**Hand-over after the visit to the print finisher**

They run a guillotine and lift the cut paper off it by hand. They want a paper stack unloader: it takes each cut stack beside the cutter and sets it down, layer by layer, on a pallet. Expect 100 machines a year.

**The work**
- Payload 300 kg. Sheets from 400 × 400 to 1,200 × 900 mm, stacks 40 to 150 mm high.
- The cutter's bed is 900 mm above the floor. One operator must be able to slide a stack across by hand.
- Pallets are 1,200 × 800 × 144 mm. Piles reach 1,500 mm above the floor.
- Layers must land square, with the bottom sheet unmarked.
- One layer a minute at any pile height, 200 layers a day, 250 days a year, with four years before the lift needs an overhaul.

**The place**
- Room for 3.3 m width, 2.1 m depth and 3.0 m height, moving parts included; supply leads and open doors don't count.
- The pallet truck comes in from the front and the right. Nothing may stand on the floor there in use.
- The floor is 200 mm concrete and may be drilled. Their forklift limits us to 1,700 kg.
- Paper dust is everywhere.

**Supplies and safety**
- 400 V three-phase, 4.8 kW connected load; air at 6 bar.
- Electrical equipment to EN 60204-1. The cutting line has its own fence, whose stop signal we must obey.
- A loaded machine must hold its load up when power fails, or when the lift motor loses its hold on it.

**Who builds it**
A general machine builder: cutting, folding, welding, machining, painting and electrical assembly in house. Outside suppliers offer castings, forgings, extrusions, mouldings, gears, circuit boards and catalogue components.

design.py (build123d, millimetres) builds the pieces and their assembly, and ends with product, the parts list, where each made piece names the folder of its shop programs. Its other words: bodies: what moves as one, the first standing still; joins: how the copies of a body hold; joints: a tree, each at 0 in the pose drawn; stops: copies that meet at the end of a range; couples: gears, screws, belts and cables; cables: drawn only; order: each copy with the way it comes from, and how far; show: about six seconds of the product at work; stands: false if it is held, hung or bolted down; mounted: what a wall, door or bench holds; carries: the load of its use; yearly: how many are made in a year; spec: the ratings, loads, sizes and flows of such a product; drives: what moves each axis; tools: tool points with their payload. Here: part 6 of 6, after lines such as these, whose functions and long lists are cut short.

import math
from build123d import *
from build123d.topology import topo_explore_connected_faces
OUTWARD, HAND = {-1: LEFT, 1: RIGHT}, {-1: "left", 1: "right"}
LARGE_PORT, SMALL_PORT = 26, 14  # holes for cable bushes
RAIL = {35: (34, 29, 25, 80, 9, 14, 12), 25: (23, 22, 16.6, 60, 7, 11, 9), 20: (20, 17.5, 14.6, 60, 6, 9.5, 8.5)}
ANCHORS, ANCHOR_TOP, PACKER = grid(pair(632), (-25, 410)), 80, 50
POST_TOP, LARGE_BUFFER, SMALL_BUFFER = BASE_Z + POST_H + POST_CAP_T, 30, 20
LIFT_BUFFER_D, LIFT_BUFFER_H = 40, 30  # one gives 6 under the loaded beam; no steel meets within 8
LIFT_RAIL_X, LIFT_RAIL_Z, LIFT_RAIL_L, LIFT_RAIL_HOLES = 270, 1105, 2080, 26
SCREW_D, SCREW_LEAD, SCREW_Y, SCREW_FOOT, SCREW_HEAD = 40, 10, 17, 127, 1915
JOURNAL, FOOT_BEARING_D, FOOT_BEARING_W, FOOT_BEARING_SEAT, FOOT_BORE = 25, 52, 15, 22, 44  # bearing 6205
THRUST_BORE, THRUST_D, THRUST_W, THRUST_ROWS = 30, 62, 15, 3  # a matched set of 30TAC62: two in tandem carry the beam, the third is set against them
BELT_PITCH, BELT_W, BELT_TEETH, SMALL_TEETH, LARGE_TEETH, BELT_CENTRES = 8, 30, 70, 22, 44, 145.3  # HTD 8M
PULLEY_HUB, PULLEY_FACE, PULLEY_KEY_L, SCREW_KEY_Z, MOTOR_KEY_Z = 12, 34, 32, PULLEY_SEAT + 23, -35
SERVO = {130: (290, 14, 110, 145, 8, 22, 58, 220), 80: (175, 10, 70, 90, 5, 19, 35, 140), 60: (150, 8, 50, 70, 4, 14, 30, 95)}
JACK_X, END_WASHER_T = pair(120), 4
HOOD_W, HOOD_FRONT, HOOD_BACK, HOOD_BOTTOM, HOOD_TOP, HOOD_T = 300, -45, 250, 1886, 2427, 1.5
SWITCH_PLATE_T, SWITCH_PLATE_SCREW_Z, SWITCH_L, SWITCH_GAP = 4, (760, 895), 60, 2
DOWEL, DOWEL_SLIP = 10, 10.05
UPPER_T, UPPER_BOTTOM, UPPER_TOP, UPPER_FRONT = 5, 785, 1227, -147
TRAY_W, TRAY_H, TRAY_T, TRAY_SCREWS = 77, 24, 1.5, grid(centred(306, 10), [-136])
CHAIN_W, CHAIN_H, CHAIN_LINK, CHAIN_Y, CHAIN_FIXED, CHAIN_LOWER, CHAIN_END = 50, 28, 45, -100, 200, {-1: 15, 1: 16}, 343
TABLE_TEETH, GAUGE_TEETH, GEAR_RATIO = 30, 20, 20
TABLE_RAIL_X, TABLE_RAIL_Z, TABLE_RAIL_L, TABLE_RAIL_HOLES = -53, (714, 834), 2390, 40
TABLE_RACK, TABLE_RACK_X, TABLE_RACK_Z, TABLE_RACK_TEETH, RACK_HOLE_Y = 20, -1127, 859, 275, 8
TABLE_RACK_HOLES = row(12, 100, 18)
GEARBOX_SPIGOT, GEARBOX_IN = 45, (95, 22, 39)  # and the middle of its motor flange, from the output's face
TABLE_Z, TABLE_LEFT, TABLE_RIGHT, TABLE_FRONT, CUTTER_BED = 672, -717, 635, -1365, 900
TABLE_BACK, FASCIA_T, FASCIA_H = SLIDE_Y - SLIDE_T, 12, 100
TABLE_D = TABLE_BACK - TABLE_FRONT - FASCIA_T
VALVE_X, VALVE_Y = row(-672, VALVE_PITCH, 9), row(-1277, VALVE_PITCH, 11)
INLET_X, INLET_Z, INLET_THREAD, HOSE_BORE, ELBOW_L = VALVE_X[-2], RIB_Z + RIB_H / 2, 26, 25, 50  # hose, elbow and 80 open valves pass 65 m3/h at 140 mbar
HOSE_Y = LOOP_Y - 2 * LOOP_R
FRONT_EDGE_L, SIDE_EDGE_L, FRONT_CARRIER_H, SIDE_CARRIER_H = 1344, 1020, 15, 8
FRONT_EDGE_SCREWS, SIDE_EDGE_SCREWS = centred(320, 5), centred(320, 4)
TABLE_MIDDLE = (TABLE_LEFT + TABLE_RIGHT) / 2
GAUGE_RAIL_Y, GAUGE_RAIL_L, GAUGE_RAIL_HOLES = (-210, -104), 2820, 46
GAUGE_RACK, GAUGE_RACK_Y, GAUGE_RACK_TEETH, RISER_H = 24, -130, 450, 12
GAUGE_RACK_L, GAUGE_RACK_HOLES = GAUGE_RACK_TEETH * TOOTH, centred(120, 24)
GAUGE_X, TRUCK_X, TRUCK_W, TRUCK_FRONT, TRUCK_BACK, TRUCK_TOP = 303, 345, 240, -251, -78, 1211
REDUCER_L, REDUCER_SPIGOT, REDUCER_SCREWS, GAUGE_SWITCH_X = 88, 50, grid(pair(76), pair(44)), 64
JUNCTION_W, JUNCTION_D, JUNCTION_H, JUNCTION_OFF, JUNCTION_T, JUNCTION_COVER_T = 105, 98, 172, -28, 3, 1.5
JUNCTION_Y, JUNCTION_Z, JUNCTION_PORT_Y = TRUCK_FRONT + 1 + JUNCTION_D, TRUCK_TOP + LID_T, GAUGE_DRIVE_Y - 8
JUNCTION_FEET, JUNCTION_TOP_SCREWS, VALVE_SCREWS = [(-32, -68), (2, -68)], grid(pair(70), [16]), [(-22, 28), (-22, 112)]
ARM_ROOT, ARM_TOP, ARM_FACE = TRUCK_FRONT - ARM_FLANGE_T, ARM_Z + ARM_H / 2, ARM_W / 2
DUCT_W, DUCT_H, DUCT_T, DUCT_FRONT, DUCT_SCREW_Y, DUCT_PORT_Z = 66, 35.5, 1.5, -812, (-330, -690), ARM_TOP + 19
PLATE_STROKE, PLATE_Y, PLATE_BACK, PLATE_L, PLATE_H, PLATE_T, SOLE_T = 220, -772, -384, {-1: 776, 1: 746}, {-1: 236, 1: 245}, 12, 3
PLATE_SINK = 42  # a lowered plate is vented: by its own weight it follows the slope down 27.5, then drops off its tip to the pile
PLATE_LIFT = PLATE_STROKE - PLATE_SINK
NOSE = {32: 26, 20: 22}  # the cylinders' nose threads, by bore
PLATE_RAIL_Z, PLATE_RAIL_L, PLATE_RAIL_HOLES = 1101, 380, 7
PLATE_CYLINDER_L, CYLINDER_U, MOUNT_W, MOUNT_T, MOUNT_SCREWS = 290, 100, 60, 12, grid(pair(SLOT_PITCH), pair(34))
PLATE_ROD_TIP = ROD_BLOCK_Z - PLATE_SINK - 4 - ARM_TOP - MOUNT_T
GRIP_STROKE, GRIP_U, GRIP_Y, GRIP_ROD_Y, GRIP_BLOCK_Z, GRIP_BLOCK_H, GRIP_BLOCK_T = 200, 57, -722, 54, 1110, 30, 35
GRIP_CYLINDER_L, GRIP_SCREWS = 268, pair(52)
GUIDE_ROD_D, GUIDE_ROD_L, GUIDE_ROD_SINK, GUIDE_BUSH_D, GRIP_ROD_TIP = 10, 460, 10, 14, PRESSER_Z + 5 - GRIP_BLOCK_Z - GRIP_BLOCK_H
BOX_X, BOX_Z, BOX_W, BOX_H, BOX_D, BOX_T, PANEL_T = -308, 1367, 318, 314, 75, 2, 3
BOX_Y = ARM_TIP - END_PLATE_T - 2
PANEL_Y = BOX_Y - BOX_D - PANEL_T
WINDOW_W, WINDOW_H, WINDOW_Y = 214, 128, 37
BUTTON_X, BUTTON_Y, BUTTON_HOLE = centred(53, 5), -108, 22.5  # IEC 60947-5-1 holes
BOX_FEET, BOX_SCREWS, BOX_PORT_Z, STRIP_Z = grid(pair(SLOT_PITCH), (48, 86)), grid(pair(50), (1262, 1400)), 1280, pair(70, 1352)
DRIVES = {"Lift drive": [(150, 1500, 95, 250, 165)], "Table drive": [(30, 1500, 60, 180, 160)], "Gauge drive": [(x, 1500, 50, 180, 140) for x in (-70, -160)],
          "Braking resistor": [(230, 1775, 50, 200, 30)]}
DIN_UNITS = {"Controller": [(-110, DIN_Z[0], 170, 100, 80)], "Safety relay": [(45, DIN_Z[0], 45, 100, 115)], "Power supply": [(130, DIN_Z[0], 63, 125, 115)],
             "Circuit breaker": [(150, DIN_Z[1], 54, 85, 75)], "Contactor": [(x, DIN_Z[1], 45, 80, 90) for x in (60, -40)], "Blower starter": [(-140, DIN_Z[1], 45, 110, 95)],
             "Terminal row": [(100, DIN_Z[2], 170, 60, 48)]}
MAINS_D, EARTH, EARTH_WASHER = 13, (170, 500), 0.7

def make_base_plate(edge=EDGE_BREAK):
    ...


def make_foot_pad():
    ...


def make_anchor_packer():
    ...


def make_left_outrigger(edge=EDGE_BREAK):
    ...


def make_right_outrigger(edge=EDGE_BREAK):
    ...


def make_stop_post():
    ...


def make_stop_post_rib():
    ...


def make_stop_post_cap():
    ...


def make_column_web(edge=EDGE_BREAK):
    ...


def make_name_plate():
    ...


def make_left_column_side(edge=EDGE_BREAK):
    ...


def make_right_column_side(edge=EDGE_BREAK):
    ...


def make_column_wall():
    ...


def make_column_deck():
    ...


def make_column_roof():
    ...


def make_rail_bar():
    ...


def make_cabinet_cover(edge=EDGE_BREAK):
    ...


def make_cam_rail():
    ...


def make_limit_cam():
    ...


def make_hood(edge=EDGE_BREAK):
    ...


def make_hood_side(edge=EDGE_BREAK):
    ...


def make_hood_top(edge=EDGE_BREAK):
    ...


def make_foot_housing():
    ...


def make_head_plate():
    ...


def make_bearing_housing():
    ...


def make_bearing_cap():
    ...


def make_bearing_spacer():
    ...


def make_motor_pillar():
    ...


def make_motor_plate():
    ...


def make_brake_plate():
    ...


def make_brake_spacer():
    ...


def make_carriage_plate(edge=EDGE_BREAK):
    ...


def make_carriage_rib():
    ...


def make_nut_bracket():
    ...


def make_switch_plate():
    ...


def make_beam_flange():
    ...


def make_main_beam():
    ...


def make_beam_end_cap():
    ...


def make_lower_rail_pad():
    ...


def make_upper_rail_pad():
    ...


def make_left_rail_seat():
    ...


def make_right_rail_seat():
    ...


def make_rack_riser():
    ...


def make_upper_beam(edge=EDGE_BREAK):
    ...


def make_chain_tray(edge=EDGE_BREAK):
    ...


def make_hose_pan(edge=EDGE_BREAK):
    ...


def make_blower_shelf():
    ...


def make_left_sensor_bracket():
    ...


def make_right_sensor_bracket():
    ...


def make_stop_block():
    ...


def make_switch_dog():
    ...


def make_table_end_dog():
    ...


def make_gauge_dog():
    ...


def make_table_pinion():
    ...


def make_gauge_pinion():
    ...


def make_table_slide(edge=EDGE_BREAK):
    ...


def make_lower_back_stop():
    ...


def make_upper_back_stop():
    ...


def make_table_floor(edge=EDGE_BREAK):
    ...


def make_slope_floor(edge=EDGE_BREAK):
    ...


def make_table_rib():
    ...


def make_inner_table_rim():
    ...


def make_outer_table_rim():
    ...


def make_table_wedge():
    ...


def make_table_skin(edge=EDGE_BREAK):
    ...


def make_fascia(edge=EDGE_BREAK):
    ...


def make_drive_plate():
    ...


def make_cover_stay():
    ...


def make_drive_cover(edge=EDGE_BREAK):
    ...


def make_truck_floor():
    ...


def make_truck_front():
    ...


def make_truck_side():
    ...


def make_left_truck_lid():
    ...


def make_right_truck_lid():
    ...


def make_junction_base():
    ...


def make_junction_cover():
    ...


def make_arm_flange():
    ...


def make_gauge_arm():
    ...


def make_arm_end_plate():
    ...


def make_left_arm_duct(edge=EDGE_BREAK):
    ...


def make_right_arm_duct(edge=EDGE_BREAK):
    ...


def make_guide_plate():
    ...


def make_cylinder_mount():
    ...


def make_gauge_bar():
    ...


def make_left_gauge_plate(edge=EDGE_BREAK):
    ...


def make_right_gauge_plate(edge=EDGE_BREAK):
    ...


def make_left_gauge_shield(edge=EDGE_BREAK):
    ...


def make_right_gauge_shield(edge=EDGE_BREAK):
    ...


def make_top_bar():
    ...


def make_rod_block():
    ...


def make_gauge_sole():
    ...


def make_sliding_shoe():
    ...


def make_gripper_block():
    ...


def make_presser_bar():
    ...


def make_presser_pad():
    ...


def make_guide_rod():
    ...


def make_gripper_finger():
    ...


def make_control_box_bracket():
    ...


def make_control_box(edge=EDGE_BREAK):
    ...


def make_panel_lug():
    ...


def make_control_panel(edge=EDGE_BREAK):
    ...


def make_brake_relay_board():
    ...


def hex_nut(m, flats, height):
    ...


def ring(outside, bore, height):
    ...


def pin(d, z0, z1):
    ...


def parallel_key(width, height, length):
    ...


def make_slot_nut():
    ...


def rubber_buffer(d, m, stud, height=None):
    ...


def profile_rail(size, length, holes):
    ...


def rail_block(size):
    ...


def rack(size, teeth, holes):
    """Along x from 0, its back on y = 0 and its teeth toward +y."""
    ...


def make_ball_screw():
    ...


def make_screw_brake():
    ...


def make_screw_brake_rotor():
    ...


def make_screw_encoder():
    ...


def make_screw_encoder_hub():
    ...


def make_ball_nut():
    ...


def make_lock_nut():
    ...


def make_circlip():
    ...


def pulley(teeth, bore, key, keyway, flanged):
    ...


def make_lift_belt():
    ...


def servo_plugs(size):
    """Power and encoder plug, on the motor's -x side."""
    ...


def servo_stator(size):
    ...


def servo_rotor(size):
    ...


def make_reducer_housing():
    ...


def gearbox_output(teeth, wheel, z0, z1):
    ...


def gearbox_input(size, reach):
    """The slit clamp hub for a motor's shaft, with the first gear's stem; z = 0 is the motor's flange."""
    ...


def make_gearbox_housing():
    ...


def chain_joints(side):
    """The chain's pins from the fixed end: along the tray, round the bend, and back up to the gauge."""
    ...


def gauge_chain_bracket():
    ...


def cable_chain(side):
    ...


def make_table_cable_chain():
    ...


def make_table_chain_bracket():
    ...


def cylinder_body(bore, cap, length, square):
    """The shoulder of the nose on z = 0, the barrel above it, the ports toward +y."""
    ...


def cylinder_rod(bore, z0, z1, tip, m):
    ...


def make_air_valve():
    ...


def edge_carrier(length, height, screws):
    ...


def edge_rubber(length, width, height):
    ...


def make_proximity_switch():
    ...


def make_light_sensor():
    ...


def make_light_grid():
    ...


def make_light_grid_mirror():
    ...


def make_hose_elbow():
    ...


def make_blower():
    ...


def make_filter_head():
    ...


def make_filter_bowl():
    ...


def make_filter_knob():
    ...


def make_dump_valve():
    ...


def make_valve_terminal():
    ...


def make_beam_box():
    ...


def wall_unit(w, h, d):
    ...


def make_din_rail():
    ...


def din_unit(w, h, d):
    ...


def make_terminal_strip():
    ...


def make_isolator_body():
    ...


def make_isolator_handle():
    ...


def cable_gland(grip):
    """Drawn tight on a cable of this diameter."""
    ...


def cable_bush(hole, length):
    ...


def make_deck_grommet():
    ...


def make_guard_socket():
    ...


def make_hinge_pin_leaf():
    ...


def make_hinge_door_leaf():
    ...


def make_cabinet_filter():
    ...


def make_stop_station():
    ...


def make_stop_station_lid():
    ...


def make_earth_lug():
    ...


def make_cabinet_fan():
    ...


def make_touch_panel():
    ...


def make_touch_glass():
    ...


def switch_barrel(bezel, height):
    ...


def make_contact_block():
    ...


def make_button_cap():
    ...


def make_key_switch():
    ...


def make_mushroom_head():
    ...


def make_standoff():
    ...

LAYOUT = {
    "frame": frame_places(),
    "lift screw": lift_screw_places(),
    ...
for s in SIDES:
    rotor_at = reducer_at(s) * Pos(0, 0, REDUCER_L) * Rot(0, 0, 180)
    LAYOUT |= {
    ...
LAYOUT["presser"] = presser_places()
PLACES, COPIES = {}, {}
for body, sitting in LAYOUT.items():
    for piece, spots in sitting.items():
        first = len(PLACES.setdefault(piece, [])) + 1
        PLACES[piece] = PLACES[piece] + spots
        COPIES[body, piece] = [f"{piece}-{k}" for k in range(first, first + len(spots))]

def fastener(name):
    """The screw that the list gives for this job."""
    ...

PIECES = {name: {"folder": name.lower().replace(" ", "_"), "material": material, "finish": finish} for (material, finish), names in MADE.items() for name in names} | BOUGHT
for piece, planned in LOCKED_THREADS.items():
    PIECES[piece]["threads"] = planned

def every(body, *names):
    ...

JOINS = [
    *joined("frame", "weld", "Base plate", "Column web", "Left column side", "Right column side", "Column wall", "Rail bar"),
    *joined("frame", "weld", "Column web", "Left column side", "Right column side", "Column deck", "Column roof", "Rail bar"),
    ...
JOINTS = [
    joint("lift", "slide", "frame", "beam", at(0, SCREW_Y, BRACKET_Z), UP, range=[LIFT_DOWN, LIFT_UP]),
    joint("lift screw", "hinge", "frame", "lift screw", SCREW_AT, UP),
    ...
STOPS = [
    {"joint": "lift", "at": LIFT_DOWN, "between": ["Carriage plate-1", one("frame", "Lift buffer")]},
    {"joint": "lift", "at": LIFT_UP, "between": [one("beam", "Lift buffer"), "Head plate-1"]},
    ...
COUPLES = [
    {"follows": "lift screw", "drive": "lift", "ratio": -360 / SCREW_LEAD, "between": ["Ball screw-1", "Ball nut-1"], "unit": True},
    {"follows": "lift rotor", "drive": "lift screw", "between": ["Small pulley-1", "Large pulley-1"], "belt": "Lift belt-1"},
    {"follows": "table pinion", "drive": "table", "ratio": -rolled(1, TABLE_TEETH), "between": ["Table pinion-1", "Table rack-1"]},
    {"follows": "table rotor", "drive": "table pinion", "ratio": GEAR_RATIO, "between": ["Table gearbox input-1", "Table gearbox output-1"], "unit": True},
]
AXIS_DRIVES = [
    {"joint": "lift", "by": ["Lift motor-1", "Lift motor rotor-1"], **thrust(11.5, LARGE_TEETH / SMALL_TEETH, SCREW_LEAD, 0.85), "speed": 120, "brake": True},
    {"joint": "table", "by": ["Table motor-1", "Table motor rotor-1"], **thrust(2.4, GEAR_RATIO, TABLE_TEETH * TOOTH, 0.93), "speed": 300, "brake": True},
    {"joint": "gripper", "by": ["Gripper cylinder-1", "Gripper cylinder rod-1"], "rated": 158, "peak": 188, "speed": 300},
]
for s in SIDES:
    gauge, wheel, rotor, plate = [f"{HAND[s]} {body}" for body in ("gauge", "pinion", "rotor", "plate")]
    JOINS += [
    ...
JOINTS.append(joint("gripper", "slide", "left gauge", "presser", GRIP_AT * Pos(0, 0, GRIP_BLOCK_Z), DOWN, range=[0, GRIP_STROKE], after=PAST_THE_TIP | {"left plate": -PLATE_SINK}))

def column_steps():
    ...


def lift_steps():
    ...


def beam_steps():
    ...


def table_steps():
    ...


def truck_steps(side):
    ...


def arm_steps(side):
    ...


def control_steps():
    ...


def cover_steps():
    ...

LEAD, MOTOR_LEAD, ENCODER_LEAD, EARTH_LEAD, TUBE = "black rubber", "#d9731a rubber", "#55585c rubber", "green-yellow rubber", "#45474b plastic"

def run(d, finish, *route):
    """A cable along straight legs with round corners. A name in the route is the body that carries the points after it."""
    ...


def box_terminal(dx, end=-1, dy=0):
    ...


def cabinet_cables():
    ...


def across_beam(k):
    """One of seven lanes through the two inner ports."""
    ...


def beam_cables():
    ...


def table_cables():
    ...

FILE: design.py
def gauge_cables(side):
    body, arm, lanes = f"{HAND[side]} gauge", side * GAUGE_X, [(7, MOTOR_LEAD), (6, ENCODER_LEAD), (7, LEAD), (6, TUBE)]
    valve_x, valve_y = arm + JUNCTION_OFF + VALVE_SCREWS[0][0], JUNCTION_Y - JUNCTION_T - 38
    motor, pins = LAYOUT[body]["Gauge motor"][0], chain_joints(side)
    cables = []
    for k, (d, finish) in enumerate(lanes):
        y, x = CHAIN_Y - 15 + 10 * k, side * (CHAIN_END - 30 - 6.5 * k)
        chain = [(side * (CHAIN_FIXED + u), y, UPPER_TOP + TRAY_T + z) for u, z in pins]
        feed = across_beam(k) if side < 0 else [box_terminal(-100 + 20 * k, 1, -30 + 8 * k)]
        low, high, entry = chain[0][2], chain[-1][2] - 4, side * (HOOD_W / 2 + 10 + 7 * k)
        if k < 2:
            plug = (motor * Pos(*servo_plugs(60)[k], SERVO[60][7])).position
            port = JUNCTION_PORT_Y + math.copysign(4.5, plug.Y - JUNCTION_PORT_Y)
            end = [(x, port, high), (arm, port, JUNCTION_Z + 50), (arm, port, JUNCTION_Z - 4), plug]
        else:
            z = JUNCTION_Z + 130 - 18 * k
            end = [(x, valve_y - 40, high), (valve_x + 10, valve_y - 40, z), (valve_x + 10, valve_y, z)]
        cables.append(run(d, finish, "beam", *feed, (*feed[-1][:2], low), (entry, feed[-1][1], low), (entry, y, low), *chain[CHAIN_LOWER[side]:-1], body, (x, y, high), *end))
    tail = (LAYOUT[body]["Proximity switch"][0] * Pos(0, 0, SWITCH_L)).position
    cables.append(run(3, LEAD, body, tail, (tail.X, tail.Y, TRUCK_TOP - 26), (arm + 7, JUNCTION_PORT_Y, TRUCK_TOP - 16), (arm + 7, JUNCTION_PORT_Y, JUNCTION_Z + 60), (valve_x + 22, tail.Y, JUNCTION_Z + 60)))

    def duct(dx, z):
        """From the valve terminal into the duct on the arm."""
        return [body, (valve_x + 10, valve_y, JUNCTION_Z + 56 + 1.4 * dx), (valve_x + 10, valve_y - 16, JUNCTION_Z + 56 + 1.4 * dx), (arm + dx, TRUCK_FRONT + 14, z)]

    def spot(u, y, z):
        return arm + side * u, y, z

    over, foot = ARM_TOP + MOUNT_T + 7, ARM_TOP + MOUNT_T + 11
    for dx, dy, z in (-5, 4, foot), (-9, -4, foot + PLATE_CYLINDER_L - 22):
        rise = [spot(75, PLATE_Y + dy, z)] if z > foot else []
        cables.append(run(4, TUBE, *duct(dx, over), (arm + dx, PLATE_Y + dy, over), spot(75, PLATE_Y + dy, over), *rise, spot(75, PLATE_Y + 50, z),
                          spot(CYLINDER_U, PLATE_Y + 50, z), spot(CYLINDER_U, PLATE_Y + 28, z)))

    def reeds(dx, u, y, z, length):
        """The twin lead of a cylinder's reed switches, whose faces are at this y."""
        lane = PLATE_Y + 1.5 * dx
        return [run(3, LEAD, *duct(dx, over), (arm + dx, lane, over), spot(GRIP_U, lane, over), spot(GRIP_U, y - 16, ARM_TOP + 60), spot(u, y - 16, z + length - 42), spot(u, y, z + length - 42)),
                run(3, LEAD, body, spot(u, y + 2.5, z + length - 54), spot(u, y + 2.5, z + 54))]

    cables += reeds(-12, CYLINDER_U, PLATE_Y - 22.5, ARM_TOP + MOUNT_T, PLATE_CYLINDER_L)
    if side > 0:
        return cables
    cables += reeds(11, GRIP_U, GRIP_Y - 16.5, GRIP_BLOCK_Z + GRIP_BLOCK_H, GRIP_CYLINDER_L)
    port = GRIP_BLOCK_Z + GRIP_BLOCK_H + 11
    for lane, z in (over - 4, port), (over + 1, port + GRIP_CYLINDER_L - 22):
        cables.append(run(4, TUBE, *duct(8, lane), (arm + 8, PLATE_Y + 26, lane), spot(42, PLATE_Y + 26, lane), spot(42, PLATE_Y + 52, lane),
                          spot(42, GRIP_Y + 38, lane), spot(GRIP_U, GRIP_Y + 38, z), spot(GRIP_U, GRIP_Y + 23.5, z)))
    strip, strip_z = BOX_Y - BOX_T - 10, sum(STRIP_Z) / 2
    cables += [
        run(6, LEAD, *duct(1, over), (arm, DUCT_FRONT - 40, over), (arm, BOX_Y + 110, over), (arm, BOX_Y + 24, BOX_PORT_Z), (arm, strip - 3, BOX_PORT_Z), (arm, strip - 3, strip_z - 29)),
        run(4, LEAD, body, (arm, strip, strip_z + 29), (arm, strip, BOX_Z + WINDOW_Y + 20), (arm, BOX_Y - BOX_D + 34, BOX_Z + WINDOW_Y + 20)),
    ]
    for k, x in enumerate(BUTTON_X):
        start, z = (arm + math.copysign(12, x), strip, strip_z - 14 + 7 * k), BOX_Z + BUTTON_Y
        aside = BOX_X + (x or 40)
        cables.append(run(3, LEAD, body, start, (aside, strip, start[2]), (BOX_X + x, strip, z), (BOX_X + x, PANEL_Y + 45, z)))
    return cables


CABLES = [*cabinet_cables(), *beam_cables(), *table_cables(), *gauge_cables(-1), *gauge_cables(1)]


def copies(name, part=None):
    shape = part or fastener(name)
    return [place * shape for place in PLACES[name]]


if __name__ == "__main__":
    assembly = Compound(children=[
        *copies("Base plate", make_base_plate()),  # Base plate
        *copies("Foot pad", make_foot_pad()),  # Foot pad
        *copies("Levelling screw"),  # Levelling screw
        *copies("Levelling washer", ring(30, 17, 3)),  # Levelling washer
        *copies("Levelling nut", hex_nut(16, 24, 14.8)),  # Levelling nut
        *copies("Left outrigger", make_left_outrigger()),  # Left outrigger
        *copies("Right outrigger", make_right_outrigger()),  # Right outrigger
        *copies("Outrigger bolt"),  # Outrigger bolt
        *copies("Toe screw"),  # Toe screw
        *copies("Toe nut", hex_nut(16, 24, 8)),  # Toe nut
        *copies("Anchor packer", make_anchor_packer()),  # Anchor packer
        *copies("Floor anchor", pin(16, 0, ANCHOR_TOP)),  # Floor anchor
        *copies("Anchor washer", ring(30, 17, 3)),  # Anchor washer
        *copies("Anchor nut", hex_nut(16, 24, 14.8)),  # Anchor nut
        *copies("Stop post", make_stop_post()),  # Stop post
        *copies("Stop post rib", make_stop_post_rib()),  # Stop post rib
        *copies("Stop post cap", make_stop_post_cap()),  # Stop post cap
        *copies("Stop post screw"),  # Stop post screw
        *copies("Lift buffer", rubber_buffer(LIFT_BUFFER_D, 8, 11, LIFT_BUFFER_H)),  # Lift buffer
        *copies("Large buffer", rubber_buffer(LARGE_BUFFER, 8, 11)),  # Large buffer
        *copies("Column web", make_column_web()),  # Column web
        *copies("Name plate", make_name_plate()),  # Name plate
        *copies("Left column side", make_left_column_side()),  # Left column side
        *copies("Right column side", make_right_column_side()),  # Right column side
        *copies("Column wall", make_column_wall()),  # Column wall
        *copies("Column deck", make_column_deck()),  # Column deck
        *copies("Deck grommet", make_deck_grommet()),  # Deck grommet
        *copies("Column roof", make_column_roof()),  # Column roof
        *copies("Rail bar", make_rail_bar()),  # Rail bar
        *copies("Lift rail", profile_rail(35, LIFT_RAIL_L, LIFT_RAIL_HOLES)),  # Lift rail
        *copies("Lift rail screw"),  # Lift rail screw
        *copies("Cam rail", make_cam_rail()),  # Cam rail
        *copies("Cam rail screw"),  # Cam rail screw
        *copies("Limit cam", make_limit_cam()),  # Limit cam
        *copies("Cam screw"),  # Cam screw
        *copies("Hood", make_hood()),  # Hood
        *copies("Hood top", make_hood_top()),  # Hood top
        *copies("Hood side", make_hood_side()),  # Hood side
        *copies("Hood screw"),  # Hood screw
        *copies("Foot housing", make_foot_housing()),  # Foot housing
        *copies("Foot housing screw"),  # Foot housing screw
        *copies("Foot bearing outer ring", ring(FOOT_BEARING_D, 33.7, FOOT_BEARING_W)),  # Foot bearing outer ring
        *copies("Head plate", make_head_plate()),  # Head plate
        *copies("Head plate bolt"),  # Head plate bolt
        *copies("Bearing housing", make_bearing_housing()),  # Bearing housing
        *copies("Head bearing outer ring", ring(THRUST_D, 46.1, THRUST_W)),  # Head bearing outer ring
        *copies("Bearing cap", make_bearing_cap()),  # Bearing cap
        *copies("Bearing cap screw"),  # Bearing cap screw
        *copies("Motor pillar", make_motor_pillar()),  # Motor pillar
        *copies("Motor plate", make_motor_plate()),  # Motor plate
        *copies("Pillar washer", ring(20, 10.5, 2)),  # Pillar washer
        *copies("Pillar bolt"),  # Pillar bolt
        *copies("Brake plate", make_brake_plate()),  # Brake plate
        *copies("Belt jack screw"),  # Belt jack screw
        *copies("Belt jack nut", hex_nut(8, 13, 6.8)),  # Belt jack nut
        *copies("Screw brake", make_screw_brake()),  # Screw brake
        *copies("Brake screw"),  # Brake screw
        *copies("Screw encoder", make_screw_encoder()),  # Screw encoder
        *copies("Encoder screw"),  # Encoder screw
        *copies("Lift motor", servo_stator(130)),  # Lift motor
        *copies("Lift motor screw"),  # Lift motor screw
        *copies("Lift belt", make_lift_belt()),  # Lift belt
        *copies("Air filter head", make_filter_head()),  # Air filter head
        *copies("Air filter bowl", make_filter_bowl()),  # Air filter bowl
        *copies("Air regulator knob", make_filter_knob()),  # Air regulator knob
        *copies("Air filter screw"),  # Air filter screw
        *copies("Air dump valve", make_dump_valve()),  # Air dump valve
        *copies("Dump valve screw"),  # Dump valve screw
        *copies("Stop station", make_stop_station()),  # Stop station
        *copies("Stop station screw"),  # Stop station screw
        *copies("Stop station lid", make_stop_station_lid()),  # Stop station lid
        *copies("Stop station head", make_mushroom_head()),  # Stop station head
        *copies("Guard socket", make_guard_socket()),  # Guard socket
        *copies("Cabinet cover", make_cabinet_cover()),  # Cabinet cover
        *copies("Cabinet screw"),  # Cabinet screw
        *copies("Hinge pin leaf", make_hinge_pin_leaf()),  # Hinge pin leaf
        *copies("Hinge door leaf", make_hinge_door_leaf()),  # Hinge door leaf
        *copies("Pin leaf screw"),  # Pin leaf screw
        *copies("Door leaf screw"),  # Door leaf screw
        *copies("Cabinet filter", make_cabinet_filter()),  # Cabinet filter
        *copies("Cabinet filter nut", hex_nut(4, 7, 3.2)),  # Cabinet filter nut
        *copies("Cabinet fan", make_cabinet_fan()),  # Cabinet fan
        *copies("Fan screw"),  # Fan screw
        *copies("Lift drive", wall_unit(*DRIVES["Lift drive"][0][2:])),  # Lift drive
        *copies("Table drive", wall_unit(*DRIVES["Table drive"][0][2:])),  # Table drive
        *copies("Gauge drive", wall_unit(*DRIVES["Gauge drive"][0][2:])),  # Gauge drive
        *copies("Braking resistor", wall_unit(*DRIVES["Braking resistor"][0][2:])),  # Braking resistor
        *copies("Controller", din_unit(*DIN_UNITS["Controller"][0][2:])),  # Controller
        *copies("Safety relay", din_unit(*DIN_UNITS["Safety relay"][0][2:])),  # Safety relay
        *copies("Power supply", din_unit(*DIN_UNITS["Power supply"][0][2:])),  # Power supply
        *copies("Circuit breaker", din_unit(*DIN_UNITS["Circuit breaker"][0][2:])),  # Circuit breaker
        *copies("Contactor", din_unit(*DIN_UNITS["Contactor"][0][2:])),  # Contactor
        *copies("Blower starter", din_unit(*DIN_UNITS["Blower starter"][0][2:])),  # Blower starter
        *copies("Terminal row", din_unit(*DIN_UNITS["Terminal row"][0][2:])),  # Terminal row
        *copies("Drive screw"),  # Drive screw
        *copies("DIN rail", make_din_rail()),  # DIN rail
        *copies("DIN rail screw"),  # DIN rail screw
        *copies("Earth lug", make_earth_lug()),  # Earth lug
        *copies("Earth washer", ring(11, 6.4, EARTH_WASHER)),  # Earth washer
        *copies("Cover earth stud", pin(6, 0, 12)),  # Cover earth stud
        *copies("Earth nut", hex_nut(6, 10, 5.2)),  # Earth nut
        *copies("Earth stud"),  # Earth stud
        *copies("Main switch", make_isolator_body()),  # Main switch
        *copies("Main switch handle", make_isolator_handle()),  # Main switch handle
        *copies("Main switch screw"),  # Main switch screw
        *copies("Harness gland", cable_gland(20)),  # Harness gland
        *copies("Mains gland", cable_gland(MAINS_D)),  # Mains gland
        *copies("Gland nut", hex_nut(32, 41, 6)),  # Gland nut
        *copies("Brake relay board", make_brake_relay_board()),  # Brake relay board
        *copies("Board standoff", make_standoff()),  # Board standoff
        *copies("Board screw"),  # Board screw
        *copies("Ball screw", make_ball_screw()),  # Ball screw
        *copies("Foot bearing inner ring", ring(33.6, JOURNAL, FOOT_BEARING_W)),  # Foot bearing inner ring
        *copies("Circlip", make_circlip()),  # Circlip
        *copies("Head bearing inner ring", ring(46, THRUST_BORE, THRUST_W)),  # Head bearing inner ring
        *copies("Bearing spacer", make_bearing_spacer()),  # Bearing spacer
        *copies("Bearing lock nut", make_lock_nut()),  # Bearing lock nut
        *copies("Large pulley", pulley(LARGE_TEETH, JOURNAL, 8, 3.3, False)),  # Large pulley
        *copies("Large pulley key", parallel_key(8, 7, PULLEY_KEY_L)),  # Large pulley key
        *copies("Brake spacer", make_brake_spacer()),  # Brake spacer
        *copies("Brake key", parallel_key(8, 7, PULLEY_KEY_L)),  # Brake key
        *copies("Screw brake rotor", make_screw_brake_rotor()),  # Screw brake rotor
        *copies("Screw encoder hub", make_screw_encoder_hub()),  # Screw encoder hub
        *copies("Encoder set screw"),  # Encoder set screw
        *copies("Pulley set screw"),  # Pulley set screw
        *copies("Lift motor rotor", servo_rotor(130)),  # Lift motor rotor
        *copies("Small pulley", pulley(SMALL_TEETH, SERVO[130][5], 6, 2.8, True)),  # Small pulley
        *copies("Small pulley key", parallel_key(6, 6, PULLEY_KEY_L)),  # Small pulley key
        *copies("Pulley end washer", ring(32, 9, END_WASHER_T)),  # Pulley end washer
        *copies("Pulley end screw"),  # Pulley end screw
        *copies("Lift block", rail_block(35)),  # Lift block
        *copies("Carriage plate", make_carriage_plate()),  # Carriage plate
        *copies("Carriage rib", make_carriage_rib()),  # Carriage rib
        *copies("Lift block screw"),  # Lift block screw
        *copies("Nut bracket", make_nut_bracket()),  # Nut bracket
        *copies("Nut bracket bolt"),  # Nut bracket bolt
        *copies("Ball nut", make_ball_nut()),  # Ball nut
        *copies("Safety nut", ring(58, SCREW_D + 0.4, 30)),  # Safety nut
        *copies("Ball nut screw"),  # Ball nut screw
        *copies("Switch plate", make_switch_plate()),  # Switch plate
        *copies("Switch plate screw"),  # Switch plate screw
        *copies("Proximity switch", make_proximity_switch()),  # Proximity switch
        *copies("Switch nut", hex_nut(12, 18, 6)),  # Switch nut
        *copies("Beam flange", make_beam_flange()),  # Beam flange
        *copies("Beam bolt"),  # Beam bolt
        *copies("Beam dowel", pin(DOWEL, 0, 32)),  # Beam dowel
        *copies("Main beam", make_main_beam()),  # Main beam
        *copies("Beam end cap", make_beam_end_cap()),  # Beam end cap
        *copies("Small buffer", rubber_buffer(SMALL_BUFFER, 6, 8)),  # Small buffer
        *copies("Large cable bush", cable_bush(LARGE_PORT, 5)),  # Large cable bush
        *copies("Lower rail pad", make_lower_rail_pad()),  # Lower rail pad
        *copies("Upper rail pad", make_upper_rail_pad()),  # Upper rail pad
        *copies("Table rail", profile_rail(25, TABLE_RAIL_L, TABLE_RAIL_HOLES)),  # Table rail
        *copies("Table rail screw"),  # Table rail screw
        *copies("Table rack", rack(TABLE_RACK, TABLE_RACK_TEETH, TABLE_RACK_HOLES)),  # Table rack
        *copies("Table rack screw"),  # Table rack screw
        *copies("Switch dog", make_switch_dog()),  # Switch dog
        *copies("Table end dog", make_table_end_dog()),  # Table end dog
        *copies("Gauge dog", make_gauge_dog()),  # Gauge dog
        *copies("Table dog screw"),  # Table dog screw
        *copies("Gauge dog screw"),  # Gauge dog screw
        *copies("Left rail seat", make_left_rail_seat()),  # Left rail seat
        *copies("Right rail seat", make_right_rail_seat()),  # Right rail seat
        *copies("Gauge rail", profile_rail(25, GAUGE_RAIL_L, GAUGE_RAIL_HOLES)),  # Gauge rail
        *copies("Gauge rail screw"),  # Gauge rail screw
        *copies("Rack riser", make_rack_riser()),  # Rack riser
        *copies("Gauge rack", rack(GAUGE_RACK, GAUGE_RACK_TEETH, [GAUGE_RACK_L / 2 - x for x in GAUGE_RACK_HOLES])),  # Gauge rack
        *copies("Gauge rack screw"),  # Gauge rack screw
        *copies("Stop block", make_stop_block()),  # Stop block
        *copies("Stop block screw"),  # Stop block screw
        *copies("Upper beam", make_upper_beam()),  # Upper beam
        *copies("Upper beam screw"),  # Upper beam screw
        *copies("Chain tray", make_chain_tray()),  # Chain tray
        *copies("Chain tray screw"),  # Chain tray screw
        *copies("Left cable chain", cable_chain(-1)),  # Left cable chain
        *copies("Right cable chain", cable_chain(1)),  # Right cable chain
        *copies("Cable chain screw"),  # Cable chain screw
        *copies("Beam terminal box", make_beam_box()),  # Beam terminal box
        *copies("Terminal box screw"),  # Terminal box screw
        *copies("Blower shelf", make_blower_shelf()),  # Blower shelf
        *copies("Blower shelf screw"),  # Blower shelf screw
        *copies("Blower", make_blower()),  # Blower
        *copies("Blower screw"),  # Blower screw
        *copies("Hose pan", make_hose_pan()),  # Hose pan
        *copies("Hose pan screw"),  # Hose pan screw
        *copies("Table cable chain", make_table_cable_chain()),  # Table cable chain
        *copies("Chain foot screw"),  # Chain foot screw
        *copies("Chain hitch screw"),  # Chain hitch screw
        *copies("Left chain bracket", gauge_chain_bracket()),  # Left chain bracket
        *copies("Right chain bracket", gauge_chain_bracket()),  # Right chain bracket
        *copies("Table chain bracket", make_table_chain_bracket()),  # Table chain bracket
        *copies("Slide hitch screw"),  # Slide hitch screw
        *copies("Pile sensor screw"),  # Pile sensor screw
        *copies("Left sensor bracket", make_left_sensor_bracket()),  # Left sensor bracket
        *copies("Right sensor bracket", make_right_sensor_bracket()),  # Right sensor bracket
        *copies("Sensor bracket screw"),  # Sensor bracket screw
        *copies("Pallet sensor", make_light_sensor()),  # Pallet sensor
        *copies("Sensor screw"),  # Sensor screw
        *copies("Table block", rail_block(25)),  # Table block
        *copies("Table slide", make_table_slide()),  # Table slide
        *copies("Table block screw"),  # Table block screw
        *copies("Lower back stop", make_lower_back_stop()),  # Lower back stop
        *copies("Upper back stop", make_upper_back_stop()),  # Upper back stop
        *copies("Table floor", make_table_floor()),  # Table floor
        *copies("Slope floor", make_slope_floor()),  # Slope floor
        *copies("Table rib", make_table_rib()),  # Table rib
        *copies("Outer table rim", make_outer_table_rim()),  # Outer table rim

        *copies("Inner table rim", make_inner_table_rim()),  # Inner table rim
        *copies("Table wedge", make_table_wedge()),  # Table wedge
        *copies("Table skin", make_table_skin()),  # Table skin
        *copies("Fascia", make_fascia()),  # Fascia
        *copies("Air ball valve", make_air_valve()),  # Air ball valve
        *copies("Hose elbow", make_hose_elbow()),  # Hose elbow
        *copies("Light grid", make_light_grid()),  # Light grid
        *copies("Light grid screw"),  # Light grid screw
        *copies("Light grid mirror", make_light_grid_mirror()),  # Light grid mirror
        *copies("Front edge carrier", edge_carrier(FRONT_EDGE_L, FRONT_CARRIER_H, FRONT_EDGE_SCREWS)),  # Front edge carrier
        *copies("Front contact edge", edge_rubber(FRONT_EDGE_L, 25, 27)),  # Front contact edge
        *copies("Side edge carrier", edge_carrier(SIDE_EDGE_L, SIDE_CARRIER_H, SIDE_EDGE_SCREWS)),  # Side edge carrier
        *copies("Side contact edge", edge_rubber(SIDE_EDGE_L, 25, 27)),  # Side contact edge
        *copies("Edge carrier screw"),  # Edge carrier screw
        *copies("Drive plate", make_drive_plate()),  # Drive plate
        *copies("Drive plate washer", ring(16, 8.4, 1.6)),  # Drive plate washer
        *copies("Drive plate screw"),  # Drive plate screw
        *copies("Table gearbox", make_gearbox_housing()),  # Table gearbox
        *copies("Table gearbox screw"),  # Table gearbox screw
        *copies("Table motor", servo_stator(80)),  # Table motor
        *copies("Table motor screw"),  # Table motor screw
        *copies("Cover stay", make_cover_stay()),  # Cover stay
        *copies("Cover stay screw"),  # Cover stay screw
        *copies("Drive cover", make_drive_cover()),  # Drive cover
        *copies("Drive cover screw"),  # Drive cover screw
        *copies("Small cable bush", cable_bush(SMALL_PORT, 10)),  # Small cable bush
        *copies("Pile sensor", make_light_sensor()),  # Pile sensor
        *copies("Table gearbox output", gearbox_output(TABLE_TEETH, 53, 16.1, 32.5)),  # Table gearbox output
        *copies("Table pinion", make_table_pinion()),  # Table pinion
        *copies("Table pinion key", parallel_key(6, 6, 25)),  # Table pinion key
        *copies("Pinion set screw"),  # Pinion set screw
        *copies("Table motor rotor", servo_rotor(80)),  # Table motor rotor
        *copies("Table gearbox input", gearbox_input(80, GEARBOX_IN[0] + 4.9)),  # Table gearbox input
        *copies("Hub clamp screw"),  # Hub clamp screw
        *copies("Gauge block", rail_block(25)),  # Gauge block
        *copies("Truck floor", make_truck_floor()),  # Truck floor
        *copies("Gauge block screw"),  # Gauge block screw
        *copies("Truck front", make_truck_front()),  # Truck front
        *copies("Truck side", make_truck_side()),  # Truck side
        *copies("Left truck lid", make_left_truck_lid()),  # Left truck lid
        *copies("Truck lid screw"),  # Truck lid screw
        *copies("Gauge gearbox", make_reducer_housing()),  # Gauge gearbox
        *copies("Gauge gearbox screw"),  # Gauge gearbox screw
        *copies("Gauge motor", servo_stator(60)),  # Gauge motor
        *copies("Gauge motor screw"),  # Gauge motor screw
        *copies("Junction base", make_junction_base()),  # Junction base
        *copies("Junction base screw"),  # Junction base screw
        *copies("Valve terminal", make_valve_terminal()),  # Valve terminal
        *copies("Valve terminal screw"),  # Valve terminal screw
        *copies("Junction cover", make_junction_cover()),  # Junction cover
        *copies("Junction cover screw"),  # Junction cover screw
        *copies("Arm flange", make_arm_flange()),  # Arm flange
        *copies("Arm flange bolt"),  # Arm flange bolt
        *copies("Gauge arm", make_gauge_arm()),  # Gauge arm
        *copies("Arm core screw"),  # Arm core screw
        *copies("Arm end plate", make_arm_end_plate()),  # Arm end plate
        *copies("End plate screw"),  # End plate screw
        *copies("Slot nut", make_slot_nut()),  # Slot nut
        *copies("Left arm duct", make_left_arm_duct()),  # Left arm duct
        *copies("Duct spacer", ring(12, 6.4, DUCT_H - DUCT_T)),  # Duct spacer
        *copies("Duct screw"),  # Duct screw
        *copies("Guide plate", make_guide_plate()),  # Guide plate
        *copies("Guide plate screw"),  # Guide plate screw
        *copies("Plate block", rail_block(20)),  # Plate block
        *copies("Plate block screw"),  # Plate block screw
        *copies("Cylinder mount", make_cylinder_mount()),  # Cylinder mount
        *copies("Cylinder mount screw"),  # Cylinder mount screw
        *copies("Plate cylinder", cylinder_body(32, 36, PLATE_CYLINDER_L, True)),  # Plate cylinder
        *copies("Cylinder nut", hex_nut(NOSE[32], 32, 8)),  # Cylinder nut
        *copies("Gripper block", make_gripper_block()),  # Gripper block
        *copies("Gripper block screw"),  # Gripper block screw
        *copies("Gripper cylinder", cylinder_body(20, 27, GRIP_CYLINDER_L, False)),  # Gripper cylinder
        *copies("Guide bush", ring(GUIDE_BUSH_D + 0.04, GUIDE_ROD_D + 0.05, 10)),  # Guide bush
        *copies("Control box bracket", make_control_box_bracket()),  # Control box bracket
        *copies("Box bracket screw"),  # Box bracket screw
        *copies("Control box", make_control_box()),  # Control box
        *copies("Control box screw"),  # Control box screw
        *copies("Terminal strip", make_terminal_strip()),  # Terminal strip
        *copies("Terminal strip screw"),  # Terminal strip screw
        *copies("Panel lug", make_panel_lug()),  # Panel lug
        *copies("Control panel", make_control_panel()),  # Control panel
        *copies("Panel screw"),  # Panel screw
        *copies("Touch panel", make_touch_panel()),  # Touch panel
        *copies("Touch glass", make_touch_glass()),  # Touch glass
        *copies("Clinch stud", pin(4, 0, 12)),  # Clinch stud
        *copies("Touch panel nut", hex_nut(4, 7, 3.2)),  # Touch panel nut
        *copies("Key switch", make_key_switch()),  # Key switch
        *copies("Key switch contacts", make_contact_block()),  # Key switch contacts
        *copies("Push button", switch_barrel(29, 8)),  # Push button
        *copies("Push button contacts", make_contact_block()),  # Push button contacts
        *copies("White button cap", make_button_cap()),  # White button cap
        *copies("Green button cap", make_button_cap()),  # Green button cap
        *copies("Blue button cap", make_button_cap()),  # Blue button cap
        *copies("Emergency stop", switch_barrel(60, 6)),  # Emergency stop
        *copies("Emergency stop head", make_mushroom_head()),  # Emergency stop head
        *copies("Emergency stop contacts", make_contact_block()),  # Emergency stop contacts
        *copies("Gauge gearbox output", gearbox_output(GAUGE_TEETH, 45, 14.1, 43.9)),  # Gauge gearbox output
        *copies("Gauge pinion", make_gauge_pinion()),  # Gauge pinion
        *copies("Gauge pinion key", parallel_key(5, 5, 25)),  # Gauge pinion key
        *copies("Gauge motor rotor", servo_rotor(60)),  # Gauge motor rotor
        *copies("Gauge gearbox input", gearbox_input(60, REDUCER_L - 44.2)),  # Gauge gearbox input
        *copies("Gauge bar", make_gauge_bar()),  # Gauge bar
        *copies("Plate rail", profile_rail(20, PLATE_RAIL_L, PLATE_RAIL_HOLES)),  # Plate rail
        *copies("Plate rail screw"),  # Plate rail screw
        *copies("Rail hole cap", pin(RAIL[20][5] + 0.09, 0, 2.5)),  # Rail hole cap
        *copies("Left gauge plate", make_left_gauge_plate()),  # Left gauge plate
        *copies("Gauge plate screw"),  # Gauge plate screw
        *copies("Sliding shoe", make_sliding_shoe()),  # Sliding shoe
        *copies("Shoe screw"),  # Shoe screw
        *copies("Rod block", make_rod_block()),  # Rod block
        *copies("Plate cylinder rod", cylinder_rod(32, 22, PLATE_CYLINDER_L - 22 - PLATE_STROKE, PLATE_ROD_TIP, 10)),  # Plate cylinder rod
        *copies("Plate rod nut", hex_nut(10, 16, 5)),  # Plate rod nut
        *copies("Left gauge shield", make_left_gauge_shield()),  # Left gauge shield
        *copies("Shield screw"),  # Shield screw
        *copies("Top bar", make_top_bar()),  # Top bar
        *copies("Top bar screw"),  # Top bar screw
        *copies("Gripper finger", make_gripper_finger()),  # Gripper finger
        *copies("Finger screw"),  # Finger screw
        *copies("Right truck lid", make_right_truck_lid()),  # Right truck lid
        *copies("Right arm duct", make_right_arm_duct()),  # Right arm duct
        *copies("Right gauge plate", make_right_gauge_plate()),  # Right gauge plate
        *copies("Right gauge shield", make_right_gauge_shield()),  # Right gauge shield
        *copies("Gauge sole", make_gauge_sole()),  # Gauge sole
        *copies("Gripper cylinder rod", cylinder_rod(20, 22 + GRIP_STROKE, GRIP_CYLINDER_L - 22, GRIP_ROD_TIP, 8)),  # Gripper cylinder rod
        *copies("Gripper rod nut", hex_nut(8, 13, 4)),  # Gripper rod nut
        *copies("Presser bar", make_presser_bar()),  # Presser bar
        *copies("Presser pad", make_presser_pad()),  # Presser pad
        *copies("Guide rod", make_guide_rod()),  # Guide rod
        *copies("Guide rod screw"),  # Guide rod screw
    ])

product = {
    "name": "Paper stack unloader",
    "yearly": 100,
    "pieces": PIECES,
    "bodies": {body: every(body, *sitting) for body, sitting in LAYOUT.items()},
    "joins": JOINS,
    "joints": JOINTS,
    "stops": STOPS,
    "couples": COUPLES,
    "drives": AXIS_DRIVES,
    "tools": [{"on": "Table skin-1", "at": [TABLE_MIDDLE, TABLE_BACK - TABLE_D / 2, TABLE_Z], "payload_kg": 300}],
    "stands": False,
    "mounted": every("frame", "Floor anchor", "Anchor packer"),
    # Rails: 3 x 400 V + N + PE, 16 A, from the mains cable through the main switch and the circuit breaker to the terminal row, whose earth terminals bond column, cabinet door and beam.
    #   400 V and 230 V behind both contactors: the four drives and the blower starter. 24 V 10 A from the power supply: controller, safety relay, touch panel, sensors and fan;
    #   behind the safety relay: brake relay board (3.3 A), dump valve and the valve terminals' coils.
    #   Air, 6 bar: filter regulator, dump valve, beam terminal box, valve terminals. A plate's down stroke is regulated to 0.2 bar, so that it floats; pilot checks hold a raised one.
    # Lift motor (5 A, 9 A at the torque limit), its brake and encoder: lift drive, 4 x 2.5 + 2 x 1 mm2 and encoder cable through the deck; its energy goes to the braking resistor.
    # Screw brake (1.25 A, 2 x 0.75 mm2) and screw encoder: through the deck to the relay board, and to the safety relay's speed monitor, which passes the count to the controller.
    #   If the screw overspeeds or falls out of step with the motor, the belt has failed, and the screw brake closes. The controller tests each of the two brakes at every start.
    # Table motor (4.7 A, 8.5 A), brake and encoder: table drive, harness to the beam terminal box, 4 x 1 + 2 x 0.5 mm2 and encoder cable through the table's chain.
    # Gauge motors (2.8 A, 5 A), brakes and encoders: a gauge drive each, harness, 6 x 0.5 mm2 and encoder cable through their chain. The absolute encoders keep the gauges apart.
    # Brakes: each drive's brake output, and the controller's for the screw, pulls one relay of the brake relay board, which feeds that brake. Blower (2.7 A): blower starter, harness, 4 x 1 mm2.
    # Controller inputs: proximity switches (two on the lift, one on the table and on each gauge), pallet and pile sensors through the signal harness;
    #   six reed switches through the valve terminals; the dump valve's pressure switch. No servo axis starts until pressure and plates are proved.
    #   The pile sensor under the pan finds the top of the pallet, and of the pile after each layer; the one under the drive cover sees paper on the slope.
    # Valve terminals, touch panel, key switch and buttons: control cable through the chain and the arm's duct.
    # Safety relay, two channels each: the stop button on the control box and the contact edges, through the beam terminal box and the stop cable; both stop stations on the column;
    #   the guard socket, for the fence's light barrier and the cutter's stop button. Any of them dumps the air and ramps the drives down; 0.2 s later the contactors and the brakes' supply drop.
    #   A broken beam of the light grid under the table (through the contact edges' cable) lets the lift only rise. For its lowest 130 the speed monitor holds it to 10 mm/s.
    # The leads to the drives' safe torque off inputs are drawn as one with their control cables
    "cables": CABLES,
    "order": [*column_steps(), *lift_steps(), *beam_steps(), *table_steps(), *truck_steps(-1), *truck_steps(1), *cover_steps(), *arm_steps(-1), *arm_steps(1), *control_steps()],
    "show": [
        {"move": {"lift": CUTTER_BED - TABLE_Z, "table": -200, "left gauge": 300, "right gauge": -200, "left plate": PLATE_LIFT}, "seconds": 1.9},  # to the cutter, open for a ream
        {"move": {"left plate": 0}, "seconds": 0.8},
        {"move": {"left gauge": 200, "gripper": 90}, "seconds": 0.4},  # square it up and grip it
        {"move": {"lift": -20, "table": 430, "left gauge": -430, "right gauge": 430}, "seconds": 2.1},  # over the pile
        {"move": {"table": 165, "right plate": -13}, "seconds": 0.9, "steady": True},  # the table slides out from under it
        {"move": {"table": -80, "right plate": -PLATE_SINK}, "seconds": 0.83, "steady": True},  # the right plate drops beside the pile
        {"move": {"table": -605, "left plate": -27, "gripper": 117}, "seconds": 1.78, "steady": True},  # left plate and gripper follow the slope
        {"move": {"table": -660, "left plate": -PLATE_SINK, "gripper": 90 + PLATE_SINK}, "seconds": 0.3},  # and set the layer's edge on the pile
        {"move": {"gripper": 0, "left gauge": -390, "table": -700}, "seconds": 0.5},  # the fingers let go
        {"move": {"lift": 70, "left plate": PLATE_LIFT, "right plate": PLATE_LIFT}, "seconds": 0.8},
        {"move": {"lift": CUTTER_BED - TABLE_Z, "table": -300, "left gauge": 0, "right gauge": 30}, "seconds": 1.4},  # up and away from the pile
    ],
    "carries": [{"on": ["Table skin-1"], "newtons": 2940}],
    "spec": {"size": [2850, 1810, 2427], "grams": 1440000, "volts": 400, "watts": 4800,
             "flows": [{"of": "air", "bar": 0.25, "in": [INLET_X + ELBOW_L - 5, HOSE_Y, INLET_Z], "out": [VALVE_X[-1], VALVE_Y[-1], TABLE_Z - 12], "bore": 5}]},
}
